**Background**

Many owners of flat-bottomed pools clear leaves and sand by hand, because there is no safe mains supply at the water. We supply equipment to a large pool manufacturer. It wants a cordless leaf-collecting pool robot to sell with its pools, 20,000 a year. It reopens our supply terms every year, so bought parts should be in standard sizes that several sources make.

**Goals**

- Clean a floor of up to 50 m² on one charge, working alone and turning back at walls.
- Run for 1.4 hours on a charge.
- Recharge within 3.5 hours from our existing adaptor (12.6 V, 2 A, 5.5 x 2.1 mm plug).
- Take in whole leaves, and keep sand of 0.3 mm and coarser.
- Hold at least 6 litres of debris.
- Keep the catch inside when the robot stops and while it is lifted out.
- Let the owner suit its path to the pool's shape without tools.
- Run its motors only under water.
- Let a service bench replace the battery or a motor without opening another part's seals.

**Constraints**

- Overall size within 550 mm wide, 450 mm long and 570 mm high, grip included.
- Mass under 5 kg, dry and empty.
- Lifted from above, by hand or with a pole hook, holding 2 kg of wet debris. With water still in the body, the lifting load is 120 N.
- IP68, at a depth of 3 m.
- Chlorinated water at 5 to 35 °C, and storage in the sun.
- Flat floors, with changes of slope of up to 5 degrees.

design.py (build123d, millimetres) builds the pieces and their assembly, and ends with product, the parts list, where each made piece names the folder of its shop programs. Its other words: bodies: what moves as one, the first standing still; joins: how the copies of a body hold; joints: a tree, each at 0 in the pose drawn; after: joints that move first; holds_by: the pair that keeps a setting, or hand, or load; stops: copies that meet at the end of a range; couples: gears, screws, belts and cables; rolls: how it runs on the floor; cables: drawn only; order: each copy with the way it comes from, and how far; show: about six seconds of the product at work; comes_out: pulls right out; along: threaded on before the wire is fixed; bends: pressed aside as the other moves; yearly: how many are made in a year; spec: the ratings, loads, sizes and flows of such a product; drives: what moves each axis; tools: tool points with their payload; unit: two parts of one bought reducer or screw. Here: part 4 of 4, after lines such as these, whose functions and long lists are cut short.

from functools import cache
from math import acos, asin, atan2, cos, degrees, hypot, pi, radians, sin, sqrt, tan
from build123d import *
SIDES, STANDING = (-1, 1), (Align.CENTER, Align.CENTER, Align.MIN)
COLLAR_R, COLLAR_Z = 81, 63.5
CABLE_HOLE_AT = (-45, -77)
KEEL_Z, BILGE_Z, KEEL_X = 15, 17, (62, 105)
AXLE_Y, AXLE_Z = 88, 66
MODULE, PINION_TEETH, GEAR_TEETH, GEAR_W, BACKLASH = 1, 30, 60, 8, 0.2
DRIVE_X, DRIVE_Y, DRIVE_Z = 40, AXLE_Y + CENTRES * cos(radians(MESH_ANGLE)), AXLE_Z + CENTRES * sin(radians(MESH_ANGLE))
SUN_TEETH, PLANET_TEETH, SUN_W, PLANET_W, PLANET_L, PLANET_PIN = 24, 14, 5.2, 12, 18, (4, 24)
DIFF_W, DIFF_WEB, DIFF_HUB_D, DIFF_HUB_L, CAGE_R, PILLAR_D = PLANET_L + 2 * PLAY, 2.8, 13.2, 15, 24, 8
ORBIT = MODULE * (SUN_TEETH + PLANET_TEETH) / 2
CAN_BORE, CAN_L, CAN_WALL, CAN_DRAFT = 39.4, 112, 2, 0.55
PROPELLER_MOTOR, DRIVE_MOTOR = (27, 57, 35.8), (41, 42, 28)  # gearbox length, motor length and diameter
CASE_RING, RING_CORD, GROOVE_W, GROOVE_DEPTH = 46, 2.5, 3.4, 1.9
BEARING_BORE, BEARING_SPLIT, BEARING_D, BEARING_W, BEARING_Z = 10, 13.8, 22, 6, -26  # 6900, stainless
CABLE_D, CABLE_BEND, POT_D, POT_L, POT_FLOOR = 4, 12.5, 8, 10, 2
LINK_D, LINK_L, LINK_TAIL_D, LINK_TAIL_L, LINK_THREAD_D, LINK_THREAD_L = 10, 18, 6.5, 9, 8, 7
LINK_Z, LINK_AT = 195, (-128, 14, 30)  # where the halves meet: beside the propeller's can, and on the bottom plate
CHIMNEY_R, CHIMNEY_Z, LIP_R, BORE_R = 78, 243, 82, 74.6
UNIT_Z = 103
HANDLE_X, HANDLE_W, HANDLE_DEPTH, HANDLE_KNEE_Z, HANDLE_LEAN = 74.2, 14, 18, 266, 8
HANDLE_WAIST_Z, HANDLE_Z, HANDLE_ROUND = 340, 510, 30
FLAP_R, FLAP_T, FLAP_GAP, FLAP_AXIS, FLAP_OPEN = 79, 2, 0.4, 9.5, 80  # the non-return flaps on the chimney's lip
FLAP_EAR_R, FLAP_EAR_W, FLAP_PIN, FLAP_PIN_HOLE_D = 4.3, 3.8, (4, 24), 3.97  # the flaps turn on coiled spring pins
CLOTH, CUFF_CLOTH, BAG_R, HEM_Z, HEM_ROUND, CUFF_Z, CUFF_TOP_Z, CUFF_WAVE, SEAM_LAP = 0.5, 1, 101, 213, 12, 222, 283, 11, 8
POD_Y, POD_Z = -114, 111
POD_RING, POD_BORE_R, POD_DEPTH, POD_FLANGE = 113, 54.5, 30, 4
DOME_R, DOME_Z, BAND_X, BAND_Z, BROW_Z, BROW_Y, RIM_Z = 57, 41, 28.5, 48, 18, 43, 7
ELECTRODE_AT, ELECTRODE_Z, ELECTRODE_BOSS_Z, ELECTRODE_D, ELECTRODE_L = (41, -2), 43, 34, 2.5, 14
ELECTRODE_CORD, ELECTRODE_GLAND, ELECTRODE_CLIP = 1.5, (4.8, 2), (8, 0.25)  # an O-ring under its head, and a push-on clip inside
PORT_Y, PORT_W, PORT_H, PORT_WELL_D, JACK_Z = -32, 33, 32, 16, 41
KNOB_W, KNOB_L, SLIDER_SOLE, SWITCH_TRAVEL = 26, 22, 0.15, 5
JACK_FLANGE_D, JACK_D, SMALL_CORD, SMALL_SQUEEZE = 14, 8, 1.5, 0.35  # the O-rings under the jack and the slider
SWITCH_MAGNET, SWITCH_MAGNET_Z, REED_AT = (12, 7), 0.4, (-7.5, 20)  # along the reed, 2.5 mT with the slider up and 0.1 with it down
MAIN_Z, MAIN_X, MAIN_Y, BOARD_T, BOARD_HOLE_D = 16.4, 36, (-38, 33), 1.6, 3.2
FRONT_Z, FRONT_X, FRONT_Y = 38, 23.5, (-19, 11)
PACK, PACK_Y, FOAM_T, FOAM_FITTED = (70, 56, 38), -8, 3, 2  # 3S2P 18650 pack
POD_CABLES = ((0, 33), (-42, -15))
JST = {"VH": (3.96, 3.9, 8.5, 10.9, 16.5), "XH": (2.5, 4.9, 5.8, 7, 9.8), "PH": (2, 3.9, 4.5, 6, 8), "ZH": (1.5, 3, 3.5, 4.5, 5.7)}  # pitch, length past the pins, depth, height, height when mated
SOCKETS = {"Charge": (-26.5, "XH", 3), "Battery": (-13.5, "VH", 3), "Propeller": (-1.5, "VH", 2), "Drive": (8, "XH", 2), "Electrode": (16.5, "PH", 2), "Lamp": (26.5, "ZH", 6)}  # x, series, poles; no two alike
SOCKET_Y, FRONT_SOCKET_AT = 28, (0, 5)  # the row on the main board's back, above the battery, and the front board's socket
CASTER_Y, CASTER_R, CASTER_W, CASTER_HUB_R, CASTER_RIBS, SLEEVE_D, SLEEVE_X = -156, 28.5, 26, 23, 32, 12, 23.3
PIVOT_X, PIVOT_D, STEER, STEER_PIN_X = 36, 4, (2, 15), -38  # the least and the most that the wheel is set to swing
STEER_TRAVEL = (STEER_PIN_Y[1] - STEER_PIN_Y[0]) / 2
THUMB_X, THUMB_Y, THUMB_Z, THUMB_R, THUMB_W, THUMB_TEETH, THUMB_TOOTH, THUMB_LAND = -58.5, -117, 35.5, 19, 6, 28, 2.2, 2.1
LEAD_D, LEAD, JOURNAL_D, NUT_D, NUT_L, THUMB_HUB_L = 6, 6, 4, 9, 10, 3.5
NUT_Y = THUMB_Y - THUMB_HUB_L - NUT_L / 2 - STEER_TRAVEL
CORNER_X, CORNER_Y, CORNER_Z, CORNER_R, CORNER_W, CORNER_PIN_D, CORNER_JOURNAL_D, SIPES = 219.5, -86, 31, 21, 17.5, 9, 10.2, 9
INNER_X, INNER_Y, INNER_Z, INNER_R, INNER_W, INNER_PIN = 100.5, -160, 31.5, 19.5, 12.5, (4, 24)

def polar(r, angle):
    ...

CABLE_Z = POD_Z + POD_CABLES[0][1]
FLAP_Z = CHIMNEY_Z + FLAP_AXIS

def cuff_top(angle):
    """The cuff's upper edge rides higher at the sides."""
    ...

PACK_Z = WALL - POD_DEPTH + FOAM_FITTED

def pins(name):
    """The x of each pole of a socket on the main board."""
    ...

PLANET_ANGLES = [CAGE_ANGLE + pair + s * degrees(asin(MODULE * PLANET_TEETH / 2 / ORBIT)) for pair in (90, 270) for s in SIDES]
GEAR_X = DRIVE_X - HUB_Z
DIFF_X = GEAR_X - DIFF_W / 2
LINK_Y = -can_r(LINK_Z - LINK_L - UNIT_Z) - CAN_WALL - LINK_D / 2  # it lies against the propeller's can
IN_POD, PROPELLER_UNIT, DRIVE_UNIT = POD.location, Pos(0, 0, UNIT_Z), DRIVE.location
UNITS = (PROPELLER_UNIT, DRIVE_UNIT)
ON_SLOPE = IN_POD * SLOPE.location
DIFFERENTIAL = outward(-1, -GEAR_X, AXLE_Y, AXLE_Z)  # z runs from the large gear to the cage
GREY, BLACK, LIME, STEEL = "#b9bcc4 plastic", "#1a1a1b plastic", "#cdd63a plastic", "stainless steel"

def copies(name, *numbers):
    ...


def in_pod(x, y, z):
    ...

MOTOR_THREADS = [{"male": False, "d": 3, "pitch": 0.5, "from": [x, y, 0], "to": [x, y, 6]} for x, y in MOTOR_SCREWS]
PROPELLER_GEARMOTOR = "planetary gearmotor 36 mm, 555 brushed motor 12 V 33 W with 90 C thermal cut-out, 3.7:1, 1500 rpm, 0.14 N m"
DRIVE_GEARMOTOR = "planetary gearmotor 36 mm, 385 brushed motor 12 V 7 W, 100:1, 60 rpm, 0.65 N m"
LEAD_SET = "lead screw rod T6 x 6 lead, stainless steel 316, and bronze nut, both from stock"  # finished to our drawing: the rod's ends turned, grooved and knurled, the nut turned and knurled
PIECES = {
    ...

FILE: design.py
    "Insert": {"bought": "flanged brass heat-set insert M4 x 7.8", "material": "brass", "finish": "brass", "grams": 1,
               "threads": [{"male": False, "d": 4, "pitch": 0.7, "from": [0, 0, -7], "to": [0, 0, 0.8]}]},
    "Switch magnet": {"bought": "waterproof disc magnet 12 x 7: N42 10 x 5, wholly cased in nylon", "finish": BLACK, "grams": 3.4},
    "Wheel magnet": {"bought": "waterproof disc magnet 14 x 8: N42 12 x 6, wholly cased in nylon", "finish": BLACK, "grams": 5.7},
    "Pod O-ring": {"bought": f"ORING {POD_RING}x{RING_CORD}", "material": "silicone"}, "Can O-ring": {"bought": f"ORING {CASE_RING}x{RING_CORD}", "material": "rubber EPDM"},
    "Friction ring": {"bought": f"ORING {SWITCH_MAGNET[0]}x{SMALL_CORD}", "material": "silicone"},  # 40 Shore A
    "Electrode O-ring": {"bought": f"ORING {ELECTRODE_D}x{ELECTRODE_CORD}", "material": "silicone"},
    "Electrode clip": {"bought": f"push-on retaining clip for a {ELECTRODE_D} mm pin, {ELECTRODE_CLIP[0]} across", "material": "stainless spring steel 301", "finish": STEEL, "grams": 0.1, "flexible": True},
    "Cable seal": {"bought": "two-part polyurethane potting resin for immersion, 0.4 ml", "material": "resin", "finish": BLACK, "grams": 0.5},
    "Cable plug": {"bought": "in-line plug M8 x 1, IP68, keyed, 2 poles, 6 A, moulded on a 4 mm cable", "finish": BLACK, "grams": 4,
                   "threads": [{"male": True, "d": LINK_THREAD_D, "pitch": 1, "from": [0, 0, 0], "to": [0, 0, -LINK_THREAD_L]}]},
    "Cable socket": {"bought": "in-line socket M8 x 1 with ring nut, IP68, keyed, 2 poles, 6 A, moulded on a 4 mm cable", "finish": BLACK, "grams": 4,
                     "threads": [{"male": False, "d": LINK_THREAD_D, "pitch": 1, "from": [0, 0, 0], "to": [0, 0, LINK_THREAD_L + 1.5]}]},
    "Cable tie": {"bought": "cable tie 3.6 x 200", "material": "PA6", "finish": BLACK, "grams": 0.8, "flexible": True},
    **{f"{name} {half}": {"bought": f"JST {series} {kind}, {poles} poles", "finish": "white plastic", "grams": round(0.1 * poles * JST[series][0], 1)}
       for name, (_, series, poles) in SOCKETS.items() for half, kind in (("socket", "upright header"), ("plug", "crimp housing with contacts"))},
    "Flap pin": {"bought": f"coiled spring pin ISO 8750 {FLAP_PIN[0]} x {FLAP_PIN[1]}", "material": "stainless steel 316", "finish": STEEL, "grams": 1.4},
    "Shaft washer": {"bought": "heavy washer DIN 7349 5.3 x 15 x 2", "material": "stainless steel 316", "finish": STEEL, "grams": 2.4},
    "Shim": {"bought": "shim ring DIN 988 7 x 13 x 1", "material": "stainless steel 316", "finish": STEEL, "grams": 0.7},
    "Lip seal": {"bought": "rotary shaft lip seal 8 x 16 x 5 with stainless spring", "material": "rubber FKM", "finish": "black rubber", "grams": 1.5},  # each pair is packed with waterproof grease
    "Bearing outer ring": {"bought": "BEARING 6900"}, "Bearing inner ring": {"bought": "BEARING 6900"},
    "Propeller motor": {"bought": PROPELLER_GEARMOTOR, "finish": "zinc steel", "grams": 370, "threads": MOTOR_THREADS},
    "Propeller motor shaft": {"bought": PROPELLER_GEARMOTOR, "finish": "steel", "grams": 5},
    "Drive motor": {"bought": DRIVE_GEARMOTOR, "finish": "zinc steel", "grams": 270, "threads": MOTOR_THREADS},
    "Drive motor shaft": {"bought": DRIVE_GEARMOTOR, "finish": "steel", "grams": 5},
    "Lead screw": {"bought": LEAD_SET, "material": "stainless steel 316", "finish": STEEL, "grams": 8},
    "Lead nut": {"bought": LEAD_SET, "material": "phosphor bronze", "finish": "bronze", "grams": 3},
    **{name: {"bought": size, "material": "stainless steel 316", "finish": STEEL} for size, names in {  # all A4; the motor, wheel and trim screws have a locking patch
        "TAPPING 2.9x6.5": ["Detent screw"], "TAPPING 2.9x9.5": ["Board screw", "Hood screw"], "TAPPING 3.5x13": ["Deck screw", "Bracket screw", "Collar screw"],
        "TAPPING 3.5x16": ["Clip screw", "Shoulder screw", "Can screw", "Strut screw", "Cage screw"], "TAPPING 4.2x16": ["Foot screw"],
        "ISO7045 M3x6": ["Motor screw"], "ISO7045 M4x8": ["Trim screw"], "ISO7045 M4x12": ["Pod screw", "Drive screw", "Wheel screw"],
        "ISO10511 M4": ["Drive nut"], "ISO7040 M5": ["Shaft nut"], "ISO7089 M4": ["Wheel washer"],
        "DIN6799 4": ["Stop clip"], "DIN6799 6": ["Shaft clip"], "ISO2338 4x24": ["Roller pin", "Planet pin"]}.items() for name in names},
    "Bezel screw": {"bought": "TAPPING 2.9x9.5", "material": "stainless steel 316", "finish": "blackened steel"},
}

X, Y, Z = [1, 0, 0], [0, 1, 0], [0, 0, 1]
UP_SLOPE, OFF_SLOPE = [0, sqrt(0.5), sqrt(0.5)], [0, -sqrt(0.5), sqrt(0.5)]
THUMB_TURN = 360 * STEER_TRAVEL / LEAD
FLAPS = ("front flap", "rear flap")


def minus(way):
    return [-v for v in way]


def put(names, way=None, travel=30, **more):
    step = {"put": [names] if isinstance(names, str) else names, **more}
    return {**step, "from": way, "travel": travel} if way else step


def each_side(name, travel, first=1):
    return [put(f"{name}-{first + k}", [s, 0, 0], travel) for k, s in enumerate(SIDES)]


def unit_steps(n, motor, axis, *more):
    """One sealed motor unit; axis points from the nose to the can. The pigtail is drawn back as the can goes on, and then potted."""
    four, back = range(4 * n - 3, 4 * n + 1), minus(axis)
    return [
        {"group": f"shaft {n}", "steps": [put(f"Output shaft-{n}"), put([f"Bearing outer ring-{n}", f"Bearing inner ring-{n}"], back, 55)]},
        {"group": f"motor {n}", "steps": [put([f"{motor}-1", f"{motor} shaft-1"]), put(f"Motor plate-{n}", back), put(copies("Motor screw", *four), back), *more]},
        {"group": f"unit {n}", "steps": [put(f"Motor nose-{n}"), put(f"Lip seal-{2 * n - 1}", axis, 45), put(f"Lip seal-{2 * n}", axis, 45), put(f"@shaft {n}", axis, 80), put(f"Bearing spacer-{n}", axis),
                                         put(f"@motor {n}", axis), put(f"Can O-ring-{n}", axis, 100), put(f"Motor can-{n}", axis, 100), put(copies("Can screw", *four), back, 75),
                                         put(f"Cable seal-{n + 2}", in_place="poured")]}]


def lead(d, finish, radius, *corners, place=Pos()):
    """A cable along straight runs with round bends."""
    corners = [(place * Pos(*c)).position for c in corners]
    ways = [(b - a).normalized() for a, b in zip(corners, corners[1:])]
    points = [(corners[0], ways[0])]
    for corner, before, after in zip(corners[1:], ways, ways[1:]):
        half = radians(before.get_angle(after)) / 2
        reach, middle = radius * tan(half), corner + (after - before).normalized() * (radius / cos(half) - radius)
        points += [(corner - before * reach, before), *[(middle, (before + after).normalized())] * (half > 0.3), (corner + after * reach, after)]
    return {"d": d, "finish": finish, "through": [["frame", list(p), list(way)] for p, way in points + [(corners[-1], ways[-1])]]}


def stitches(height):
    """A row of stitching round the cuff; height gives its z at an angle."""
    at = lambda a: Vector(*polar(BAG_R + CUFF_CLOTH + 0.3, a), height(a))
    return {"d": 0.6, "finish": "white thread", "through": [["frame", list(at(a)), list((at(a + 1) - at(a - 1)).normalized())] for a in range(90, 451, 20)]}


def motor_cables():
    """Each from a can's well to its plug, and from the socket to a well of the pod."""
    (px, py), (dx, dy), (hx, hy), (x, y, z) = *POD_CABLES, CABLE_HOLE_AT, LINK_AT
    reach, well, pod_well = LINK_L + LINK_TAIL_L, CAN_L + CAN_WALL - POT_L - POT_FLOOR, POT_L + POT_FLOOR - POD_DEPTH
    over, drop_x, bow_x, behind_pod = LINK_Z + reach + CABLE_BEND, x + reach + CABLE_BEND, x - reach - CABLE_BEND, POD_Y + POD_DEPTH + CABLE_BEND
    return [lead(CABLE_D, "black rubber", CABLE_BEND, *corners) for corners in (
        ((0, 0, UNIT_Z + well), (0, 0, over), (0, LINK_Y, over), (0, LINK_Y, LINK_Z + LINK_L)),
        ((0, LINK_Y, LINK_Z - LINK_L), (0, LINK_Y, LINK_Z - reach - 2), (0, LINK_Y - 5, CABLE_Z), in_pod(px, py, pod_well)),
        ((DRIVE_X - well, DRIVE_Y, DRIVE_Z), (drop_x, DRIVE_Y, DRIVE_Z), (drop_x, DRIVE_Y, z), (drop_x, y, z), (x + LINK_L, y, z)),
        # a bow of slack lets the deck stand 100 over the plate while this one is plugged in
        ((x - LINK_L, y, z), (bow_x, y, z), (bow_x, -20, z), (-80, -45, z), (hx, hy, z), (hx, hy, COLLAR_Z - 2), (dx, behind_pod, COLLAR_Z + 14), (dx, behind_pod, POD_Z + dy), in_pod(dx, dy, pod_well)))]


def wiring():
    """The wires in the cans and the pod; those from the shell are long enough to be plugged in while the pod lies open."""
    (px, py), (dx, dy), well, pod_well = *POD_CABLES, CAN_L + CAN_WALL - POT_L - POT_FLOOR, POT_L + POT_FLOOR - POD_DEPTH
    (ex, ey), (fx, fy), tip, over, edge = ELECTRODE_AT, FRONT_SOCKET_AT, ELECTRODE_Z - ELECTRODE_L + 1, MAIN_Z + 7, MAIN_X + 2.5

    def to_plug(d, colour, x, *corners):
        return lead(d, f"{colour} plastic", 3 * d + 0.1, *corners, (x, SOCKET_Y, corners[-1][2]), (x, SOCKET_Y, MAIN_Z), place=IN_POD)

    wires = []
    for k, (s, colour) in enumerate(zip(SIDES, ("red", "blue"))):
        u = 0.9 * s
        for unit, (gearbox, motor, d) in zip(UNITS, (PROPELLER_MOTOR, DRIVE_MOTOR)):
            x, z = s * (d / 2 - 4), gearbox + motor + 4
            wires.append(lead(1.6, f"{colour} plastic", 5, (u, 0, well), (u, 0, well - 3.5), (x, 0, z + 3), (x, 0, z), place=unit))
        x, z = pins("Propeller")[k], -11.6 - u
        wires.append(to_plug(1.6, colour, x, (px + u, py, pod_well), (px + u, py, z), (24, py, z), (24, py + 11, z + 2.5), (x, py + 11, z + 5)))
        x, y, z = pins("Drive")[1 - k], SOCKET_Y + 11.5 - u, 1.4
        wires.append(to_plug(1.6, colour, x, (dx + u, dy, pod_well), (dx + u, dy, z), (dx + u, 20, z), (u - 27, y, z), (x, y, z)))
        y = 21.5 - u
        wires.append(to_plug(1.2, colour, pins("Charge")[2 * k], (u, PORT_Y, JACK_Z - 12), (u, PORT_Y, over), (u - 24, u - 17, over), (u - 24, y, over), (-edge, y, over), (-edge, y, 2.6)))
    wires += [to_plug(1, "white", pins("Electrode")[0], (-ex, ey, tip), (-ex, ey, over + 2), (ex - 1.5, ey, over + 2), (ex - 1.5, ey, 2.8), (ex - 1.5, 22.5, 2.8)),
              to_plug(1, "white", pins("Electrode")[1], (ex, ey, tip), (ex, ey, 4), (ex, 24, 4))]
    for k, (x, d, colour) in enumerate(zip(pins("Battery"), (1.8, 1.8, 1), ("red", "black", "white"))):
        u, y, z = 16 - 2.2 * k, 45 - 2.2 * k, PACK_Z + 10
        wires.append(to_plug(d, colour, x, (u, PACK_Y + PACK[1] / 2 + 1, z), (u, y, z), (x, y, z)))
    for x in pins("Lamp"):
        u = SOCKETS["Lamp"][0] - x
        y = 21 - 0.7 * u
        wires.append(to_plug(0.9, "grey", x, (fx + u, fy, FRONT_Z), (fx + u, fy, over), (fx + u, y, over), (edge, y, over), (edge, y, 7.3)))
    return wires


product = {
    "name": "Cordless leaf-collecting pool robot",
    "yearly": 20000,
    "pieces": PIECES,
    "bodies": {
        "frame": [],
        "differential": ["Gear-1", "Cage-1", *copies("Cage screw", 1, 2), *copies("Planet pin", 1, 2, 3, 4)],
        **{f"{side} wheel": [shaft, *(f"{name}-{n}" for name in ("Sun", "Shaft clip", "Wheel hub", "Tyre", "Wheel washer", "Wheel screw"))]
           for n, side, shaft in ((1, "left", "Long shaft-1"), (2, "right", "Short shaft-1"))},
        **{f"planet {n}": [f"Planet-{n}"] for n in (1, 2, 3, 4)},
        "propeller": ["Propeller motor shaft-1", "Propeller-1", "Output shaft-1", "Bearing inner ring-1", "Shim-1", "Shaft washer-1", "Shaft nut-1"],
        "pinion": ["Drive motor shaft-1", "Pinion-1", "Output shaft-2", "Bearing inner ring-2", "Shim-2", "Shaft washer-2", "Shaft nut-2"],
        "front flap": ["Flap-1", "Flap weight-1"], "rear flap": ["Flap-2", "Flap weight-2"],
        "wheel carrier": ["Pivot block-1"],
        "central wheel": ["Central axle-1", "Central hub-1", "Central tyre-1", "Wheel magnet-1"],
        "path nut": ["Nut carrier-1", "Lead nut-1"],
        "thumbwheel": ["Thumbwheel-1", "Lead screw-1", "Stop clip-1"],
        "left corner roller": ["Corner roller-1"], "right corner roller": ["Corner roller-2"],
        "left inner roller": ["Inner roller-1"], "right inner roller": ["Inner roller-2"],
        "slider": ["Slider-1", "Switch magnet-1", "Friction ring-1"],
        "port cover": ["Port cover-1"],
    },
    "joins": [
        ["Bag facing-1", "Bag hem-1", "sew"], ["Bag hem-1", "Bag cuff-1", "sew"], ["Bag cuff-1", "Bag mesh-1", "sew"], ["Bag mesh-1", "Bag top-1", "sew"], ["Bag top-1", "Bag welt-1", "sew"], ["Cord lock-1", "Drawcord-1", "clamp"],
        ["Drawcord-1", "Bag hem-1", "tie"], ["Drawcord-1", "Chimney-1", "tie"],  # the cord runs in the hem's tunnel and draws the hem onto the chimney
        *[[c, "Pod cover-1", "press"] for c in copies("Insert", 1, 2, 3, 4)],  # melted in
        *[join for name in SOCKETS for join in ([f"{name} socket-1", "Main board-1", "solder"], [f"{name} plug-1", f"{name} socket-1", "press"])],
        ["Heat sleeve-1", "Motor can-1", "press"], ["Cable tie-1", "Motor can-1", "tie"], ["Cable tie-1", "Cable plug-1", "tie"],
        ["Protection board-1", "Battery-1", "glue"],  # it comes taped to the pack, and tab-welded to its cells
        ["Light bar-1", "Front board-1", "glue"], ["Battery pad-1", "Pod shell-1", "glue"], ["Switch magnet-1", "Slider-1", "glue"],
        *[[c, "Pod shell-1", "glue"] for c in copies("Cable seal", 1, 2)],
        *[join for n in (1, 2) for join in (
            [f"Cable seal-{n + 2}", f"Motor can-{n}", "glue"], [f"Bearing outer ring-{n}", f"Motor nose-{n}", "press"], [f"Bearing inner ring-{n}", f"Output shaft-{n}", "press"],
            [f"Lip seal-{2 * n - 1}", f"Motor nose-{n}", "press"], [f"Lip seal-{2 * n}", f"Motor nose-{n}", "press"],
            [f"Tyre-{n}", f"Wheel hub-{n}", "overmould"], [f"Corner pin-{n}", "Deck-1", "snap"], [f"Flap pin-{n}", "Handle-1", "press"], [f"Flap-{n}", f"Flap weight-{n}", "overmould"], [f"Electrode clip-{n}", f"Electrode-{n}", "clamp"])],
        ["Bush-3", "Drive bracket-1", "snap"], ["Bush-4", "Drive bracket-1", "snap"],
        ["Central tyre-1", "Central hub-1", "overmould"], ["Central hub-1", "Wheel magnet-1", "overmould"],
        ["Central axle-1", "Central hub-1", "press"], ["Lead nut-1", "Nut carrier-1", "press"], ["Lead screw-1", "Thumbwheel-1", "press"],  # on knurls
    ],
    "joints": [
        {"name": "wheels", "type": "hinge", "on": "frame", "moves": "differential", "at": [DIFF_X, AXLE_Y, AXLE_Z], "axis": X},
        *[{"name": f"{side} wheel", "type": "hinge", "on": "differential", "moves": f"{side} wheel", "at": [DIFF_X + s * DIFF_W, AXLE_Y, AXLE_Z], "axis": X} for s, side in zip(SIDES, ("left", "right"))],
        *[{"name": f"planet {n}", "type": "hinge", "on": "differential", "moves": f"planet {n}", "at": list((DIFFERENTIAL * Pos(*polar(ORBIT, angle), DIFF_W / 2)).position), "axis": X}
          for n, angle in enumerate(PLANET_ANGLES, 1)],
        {"name": "pinion", "type": "hinge", "on": "frame", "moves": "pinion", "at": [GEAR_X, DRIVE_Y, DRIVE_Z], "axis": X},
        {"name": "propeller", "type": "hinge", "on": "frame", "moves": "propeller", "at": [0, 0, UNIT_Z + BEARING_Z], "axis": minus(Z)},
        *[{"name": flap, "type": "hinge", "on": "frame", "moves": flap, "at": [0, 0, FLAP_Z], "axis": [s, 0, 0], "range": [0, FLAP_OPEN], "holds_by": "load"} for s, flap in zip(SIDES, FLAPS)],
        {"name": "thumbwheel", "type": "hinge", "on": "frame", "moves": "thumbwheel", "at": [THUMB_X, THUMB_Y, THUMB_Z], "axis": Y, "range": [-THUMB_TURN, THUMB_TURN],
         "holds_by": ["Detent spring-1", "Thumbwheel-1"]},
        {"name": "path nut", "type": "slide", "on": "frame", "moves": "path nut", "at": [THUMB_X, NUT_Y, THUMB_Z], "axis": Y, "range": [-STEER_TRAVEL, STEER_TRAVEL]},
        {"name": "path", "type": "hinge", "on": "frame", "moves": "wheel carrier", "at": [PIVOT_X, CASTER_Y, CASTER_R], "axis": minus(Z), "range": [0, STEER[1]],
         "after": {"thumbwheel": -THUMB_TURN}, "holds_by": "load"},
        {"name": "central wheel", "type": "hinge", "on": "wheel carrier", "moves": "central wheel", "at": [0, CASTER_Y, CASTER_R], "axis": X},
        *[{"name": f"{side} {kind} roller", "type": "hinge", "on": "frame", "moves": f"{side} {kind} roller", "at": [s * x, y, z], "axis": X}
          for s, side in zip(SIDES, ("left", "right")) for kind, x, y, z in (("corner", CORNER_X + CORNER_W / 2, CORNER_Y, CORNER_Z), ("inner", INNER_X, INNER_Y, INNER_Z))],
        {"name": "switch", "type": "slide", "on": "frame", "moves": "slider", "at": list(ON_SLOPE.position), "axis": UP_SLOPE, "range": [-SWITCH_TRAVEL, 0],
         "holds_by": ["Friction ring-1", "Pod cover-1"]},
        {"name": "port cover", "type": "slide", "on": "frame", "moves": "port cover", "at": in_pod(0, PORT_Y, BAND_Z), "axis": minus(Y), "range": [0, 12], "comes_out": True,
         "holds_by": ["Port cover-1", "Pod cover-1"]},
    ],
    "stops": [
        {"joint": "switch", "at": 0, "between": ["Slider-1", "Switch bezel-1"]}, {"joint": "switch", "at": -SWITCH_TRAVEL, "between": ["Slider-1", "Switch bezel-1"]},
        {"joint": "path nut", "at": -STEER_TRAVEL, "between": ["Lead nut-1", "Stop clip-1"]}, {"joint": "path nut", "at": STEER_TRAVEL, "between": ["Lead nut-1", "Thumbwheel-1"]},
        {"joint": "path", "at": 0, "between": ["Central axle-1", "Steering fork-1"]}, {"joint": "path", "at": STEER[1], "between": ["Central axle-1", "Nut carrier-1"]},
        *[{"joint": flap, "at": at, "between": [f"Flap-{n}", other]} for n, flap in enumerate(FLAPS, 1) for at, other in ((0, "Chimney-1"), (FLAP_OPEN, "Handle-1"))],
        {"joint": "port cover", "at": 0, "between": ["Port cover-1", "Pod cover-1"]},
    ],
    "couples": [
        {"follows": "pinion", "drive": "wheels", "ratio": -GEAR_TEETH / PINION_TEETH, "between": ["Pinion-1", "Gear-1"]},
        *[couple for n in (1, 3) for couple in (
            {"follows": f"planet {n + 1}", "drive": "left wheel", "ratio": -SUN_TEETH / PLANET_TEETH, "between": [f"Planet-{n + 1}", "Sun-1"]},
            {"follows": f"planet {n}", "drive": f"planet {n + 1}", "ratio": -1, "between": [f"Planet-{n}", f"Planet-{n + 1}"]})],
        {"follows": "right wheel", "drive": "planet 1", "ratio": -PLANET_TEETH / SUN_TEETH, "between": ["Sun-2", "Planet-1"]},
        {"follows": "path nut", "drive": "thumbwheel", "ratio": -LEAD / 360, "between": ["Lead nut-1", "Lead screw-1"], "unit": True},
    ],
    "bends": [["Detent spring-1", "Thumbwheel-1"]],
    "drives": [  # speeds at 11.1 V; peaks at the boards' current limits
        {"joint": "wheels", "by": ["Drive motor-1", "Drive motor shaft-1"], "rated": 1.2, "peak": 2, "speed": 165, "brake": False},
        {"joint": "propeller", "by": ["Propeller motor-1", "Propeller motor shaft-1"], "rated": 0.14, "peak": 0.25, "speed": 8400, "brake": False},
    ],
    "tools": [{"on": "Chimney-1", "at": [0, 0, CHIMNEY_Z], "payload_kg": 2}],  # a bag of wet leaves
    "rolls": {"along": minus(Y), "wheels": [["wheels", "Tyre-1"], ["wheels", "Tyre-2"], ["central wheel", "Central tyre-1"]], "driven_by": "wheels"},
    # Supply: the 3S2P pack, 11.1 V (12.6 V full), 10 A protection, 8 A fuse, feeds the main board through a three-core lead (plus, minus, thermistor).
    # The reed switch on the main board, held shut by the slider's magnet, turns on the main transistor. Pulling the slider down opens it: that cuts every rail, and is the stop.
    # Switched 11.1 V rail: propeller motor (3 A, started softly, cut at 5 A, or after 10 s over 3.8 A) from a low-side transistor with diode and shunt, by the two-core cable in the front strut;
    # drive motor (0.6 A, limited to 1 A) from a DRV8871 bridge, by the two-core cable under the deck. Each cable has a sealed 6 A connector. Neither motor has a brake or an encoder.
    # 5 V rail, 100 mA, from a regulator that the switched rail or the charger feeds: controller, water electrodes (one wire each), four lamps (six-core lead),
    # and a linear Hall sensor on the main board, which the central wheel's magnet swings by 90 mV or more at every turn; the controller sets its own threshold.
    # Charging: 12.6 V 2 A from the jack to the pack through two transistors back to back, which the controller opens when the pack is full or hot, and once a second to see
    # whether the charger is still there. It stops both motors while it is plugged in, dry, hot or jammed.
    "cables": motor_cables() + wiring() + [stitches(lambda a, z=z: z) for z in (CUFF_Z + 1.5, CUFF_Z + 6.5)] + [stitches(lambda a, d=d: cuff_top(a) - d) for d in (1.5, 6.5)],
    "order": [
        *unit_steps(1, "Propeller motor", Z, put("Heat sleeve-1", Z, 100)),
        *unit_steps(2, "Drive motor", minus(X)),
        *[{"group": f"electrode {n}", "steps": [put(f"Electrode-{n}"), put(f"Electrode O-ring-{n}", Y, 20)]} for n in (1, 2)],
        {"group": "lamps", "steps": [put("Carrier-1"), put("Front board-1", minus(Y)), put(copies("Board screw", 5, 6), minus(Y)), put("Light bar-1", minus(Y))]},
        {"group": "board", "steps": [put("Main board-1"), put([f"{name} socket-1" for name in SOCKETS], Y)]},
        {"group": "pack", "steps": [put("Battery-1"), put("Protection board-1", Z)]},
        {"group": "shell", "steps": [put("Pod shell-1"), put(copies("Cable seal", 1, 2), in_place="poured"), put("Battery pad-1", minus(Y), 40), put("@pack", minus(Y), 40)]},
        {"group": "switch", "steps": [put("Slider-1"), put("Switch magnet-1", minus(OFF_SLOPE)), put("Friction ring-1", minus(OFF_SLOPE))]},
        # the pod is built in its cover, so that every socket faces the open side
        {"group": "pod", "steps": [put("Pod cover-1"), put(copies("Insert", 1, 2, 3, 4), minus(Y), 60), put("Jack O-ring-1", minus(Y)), put("Charging jack-1", minus(Y)), put("Jack nut-1", Y, 50),
                                   put("@electrode 1", minus(Y)), put("@electrode 2", minus(Y)), put(copies("Electrode clip", 1, 2), Y, 50),
                                   put("@lamps", Y, 60), put("@board", Y), put(copies("Board screw", 1, 2, 3, 4), Y), put("Pod O-ring-1", Y), put([f"{name} plug-1" for name in SOCKETS], Y),
                                   put("@shell", Y), put(copies("Pod screw", 1, 2, 3, 4), Y, 50), put("@switch", OFF_SLOPE),
                                   put("Switch bezel-1", OFF_SLOPE), put(copies("Bezel screw", 1, 2), minus(Y), 50), put("Port cover-1", minus(Y))]},
        *[{"group": f"connector {n}", "steps": [put(f"Cable plug-{n}"), put(f"Cable socket-{n}", way, 10)]} for n, way in ((1, minus(Z)), (2, minus(X)))],
        *[{"group": f"flap {n}", "steps": [put(f"Flap weight-{n}"), put(f"Flap-{n}", minus(Z))]} for n in (1, 2)],
        {"group": "tower", "steps": [put("Chimney-1"), put("@unit 1", minus(Z), 180), put(copies("Strut screw", 1, 2), minus(Z), 80), put("Shim-1", minus(Z)), put("Propeller-1", minus(Z), 40),
                                     put("Shaft washer-1", minus(Z)), put("Shaft nut-1", minus(Z)), put("@pod", minus(Y), 60), *each_side("Hood screw", 60),
                                     put("@connector 1", Z, 80), put("Cable tie-1", in_place="tied"), put("Handle-1", Z, 100), *each_side("Side clip", 40), *each_side("Clip screw", 50),
                                     put("@flap 1", minus(Y), 100), put("@flap 2", Y, 100), *each_side("Flap pin", 40)]},
        {"group": "top", "steps": [put("Deck-1"), put("@tower", Z, 140), put(copies("Foot screw", 1, 2), minus(Z), 60), put(copies("Collar screw", 1, 2), minus(Z), 60)]},
        {"group": "differential", "steps": [put("Gear-1"), put(copies("Planet pin", 1, 2, 3, 4), minus(X)), put("Sun-2", minus(X)), put(copies("Planet", 1, 3), minus(X)), put(copies("Planet", 2, 4), minus(X)),
                                            put("Sun-1", minus(X)), put("Cage-1", minus(X)), put(copies("Cage screw", 1, 2), X)]},
        {"group": "drive", "steps": [put("Drive bracket-1"), put("Bush-3", path=[[15, 0, 0], [0, -40, 0]]), put("Bush-4", path=[[-15, 0, 0], [0, -40, 0]]), put("@differential", minus(Y), 60),
                                     put("Long shaft-1", minus(X), 50), put("Short shaft-1", X, 50), put(copies("Shaft clip", 1, 2), Z, 80),
                                     put("@unit 2", minus(X), 80), put(copies("Drive screw", 1, 2), minus(X), 130), put(copies("Drive nut", 1, 2), X, 70),
                                     put("Shim-2", X), put("Pinion-1", X), put("Shaft washer-2", X), put("Shaft nut-2", X), *each_side("Bush", 50)]},
        {"group": "caster", "steps": [put("Wheel magnet-1"), put("Central hub-1", minus(X)), put("Central tyre-1", X), put("Pivot block-1", X), put("Central axle-1", X, 90), put("Steering fork-1", minus(X))]},
        {"group": "adjuster", "steps": [put(["Lead screw-1", "Lead nut-1"]), put("Nut carrier-1", minus(Y), 50), put("Stop clip-1", Z, 20), put("Thumbwheel-1", Y)]},
        *[{"group": f"roller {n}", "steps": [put(f"Inner roller-{n}"), put(f"Roller pin-{n}", X)]} for n in (1, 2)],
        *[{"group": f"wheel {n}", "steps": [put(f"Wheel hub-{n}"), put(f"Tyre-{n}", [s, 0, 0], 50)]} for n, s in enumerate(SIDES, 1)],
        {"group": "bag", "steps": [put("Bag mesh-1"), put("Bag top-1", Z), put("Bag welt-1", Z), put("Bag cuff-1", minus(Z), 50), put("Bag hem-1", minus(Z)), put("Bag facing-1", minus(Z))]},
        put("Bottom plate-1"), put("Trim weight-1", Z), put(copies("Trim screw", 1, 2), minus(Z)),
        put("@drive", Z, 80), put(copies("Bracket screw", 1, 2), Z, 130),
        put("@caster", Z, 60), put("Detent spring-1", Z, 60), put("Detent screw-1", Z, 60), put("@adjuster", Z, 60), put("@roller 1", Z, 50), put("@roller 2", Z, 50),
        put("@connector 2", Z), put("@top", Z, 130), put(copies("Deck screw", *range(1, 13)), minus(Z), 50), put(copies("Shoulder screw", 1, 2), Z, 130),
        put("@wheel 1", minus(X), 40), put("@wheel 2", X, 40), *each_side("Wheel washer", 30), *each_side("Wheel screw", 40),
        *each_side("Corner roller", 30), *each_side("Corner pin", 40),
        put("@bag", Z, 310), put("Drawcord-1", in_place="tied"), put("Cord lock-1", along="Drawcord-1"),
    ],
    "show": [
        {"move": {"switch": -SWITCH_TRAVEL, "thumbwheel": -THUMB_TURN}, "seconds": 0.9},
        {"move": {"switch": 0}, "seconds": 0.4},
        {"light": True, "seconds": 0.2},
        {"move": {"wheels": 90, "propeller": 900, "path": STEER[1], **dict.fromkeys(FLAPS, FLAP_OPEN)}, "seconds": 0.7, "steady": True},
        {"move": {"wheels": 270, "propeller": 2880}, "seconds": 1.3, "steady": True},
        {"move": {"wheels": 180, "propeller": 3780, "path": 0}, "seconds": 0.7, "steady": True},
        {"move": {"wheels": 0, "propeller": 5760}, "seconds": 1.3, "steady": True},
        {"move": dict.fromkeys(FLAPS, 0), "seconds": 0.6},
    ],
    "spec": {
        "size": [480, 403, HANDLE_Z],
        "grams": 4250,
        "volts": 11.1, "watts": 40, "ip": 68, "run_hours": 1.4,
        "loads": [{"on": "Handle-1", "newtons": 120, "way": Z, "at": [0, 0, HANDLE_Z - HANDLE_W / 2]}],  # lifted out with a wet, full bag, before the body has drained
        "flows": [{"of": "water", "bar": 0.02, "in": [40, 20, KEEL_Z + 10], "out": [20, 50, CHIMNEY_Z + 30], "open": dict.fromkeys(FLAPS, FLAP_OPEN), "bore": 25}],
    },
}
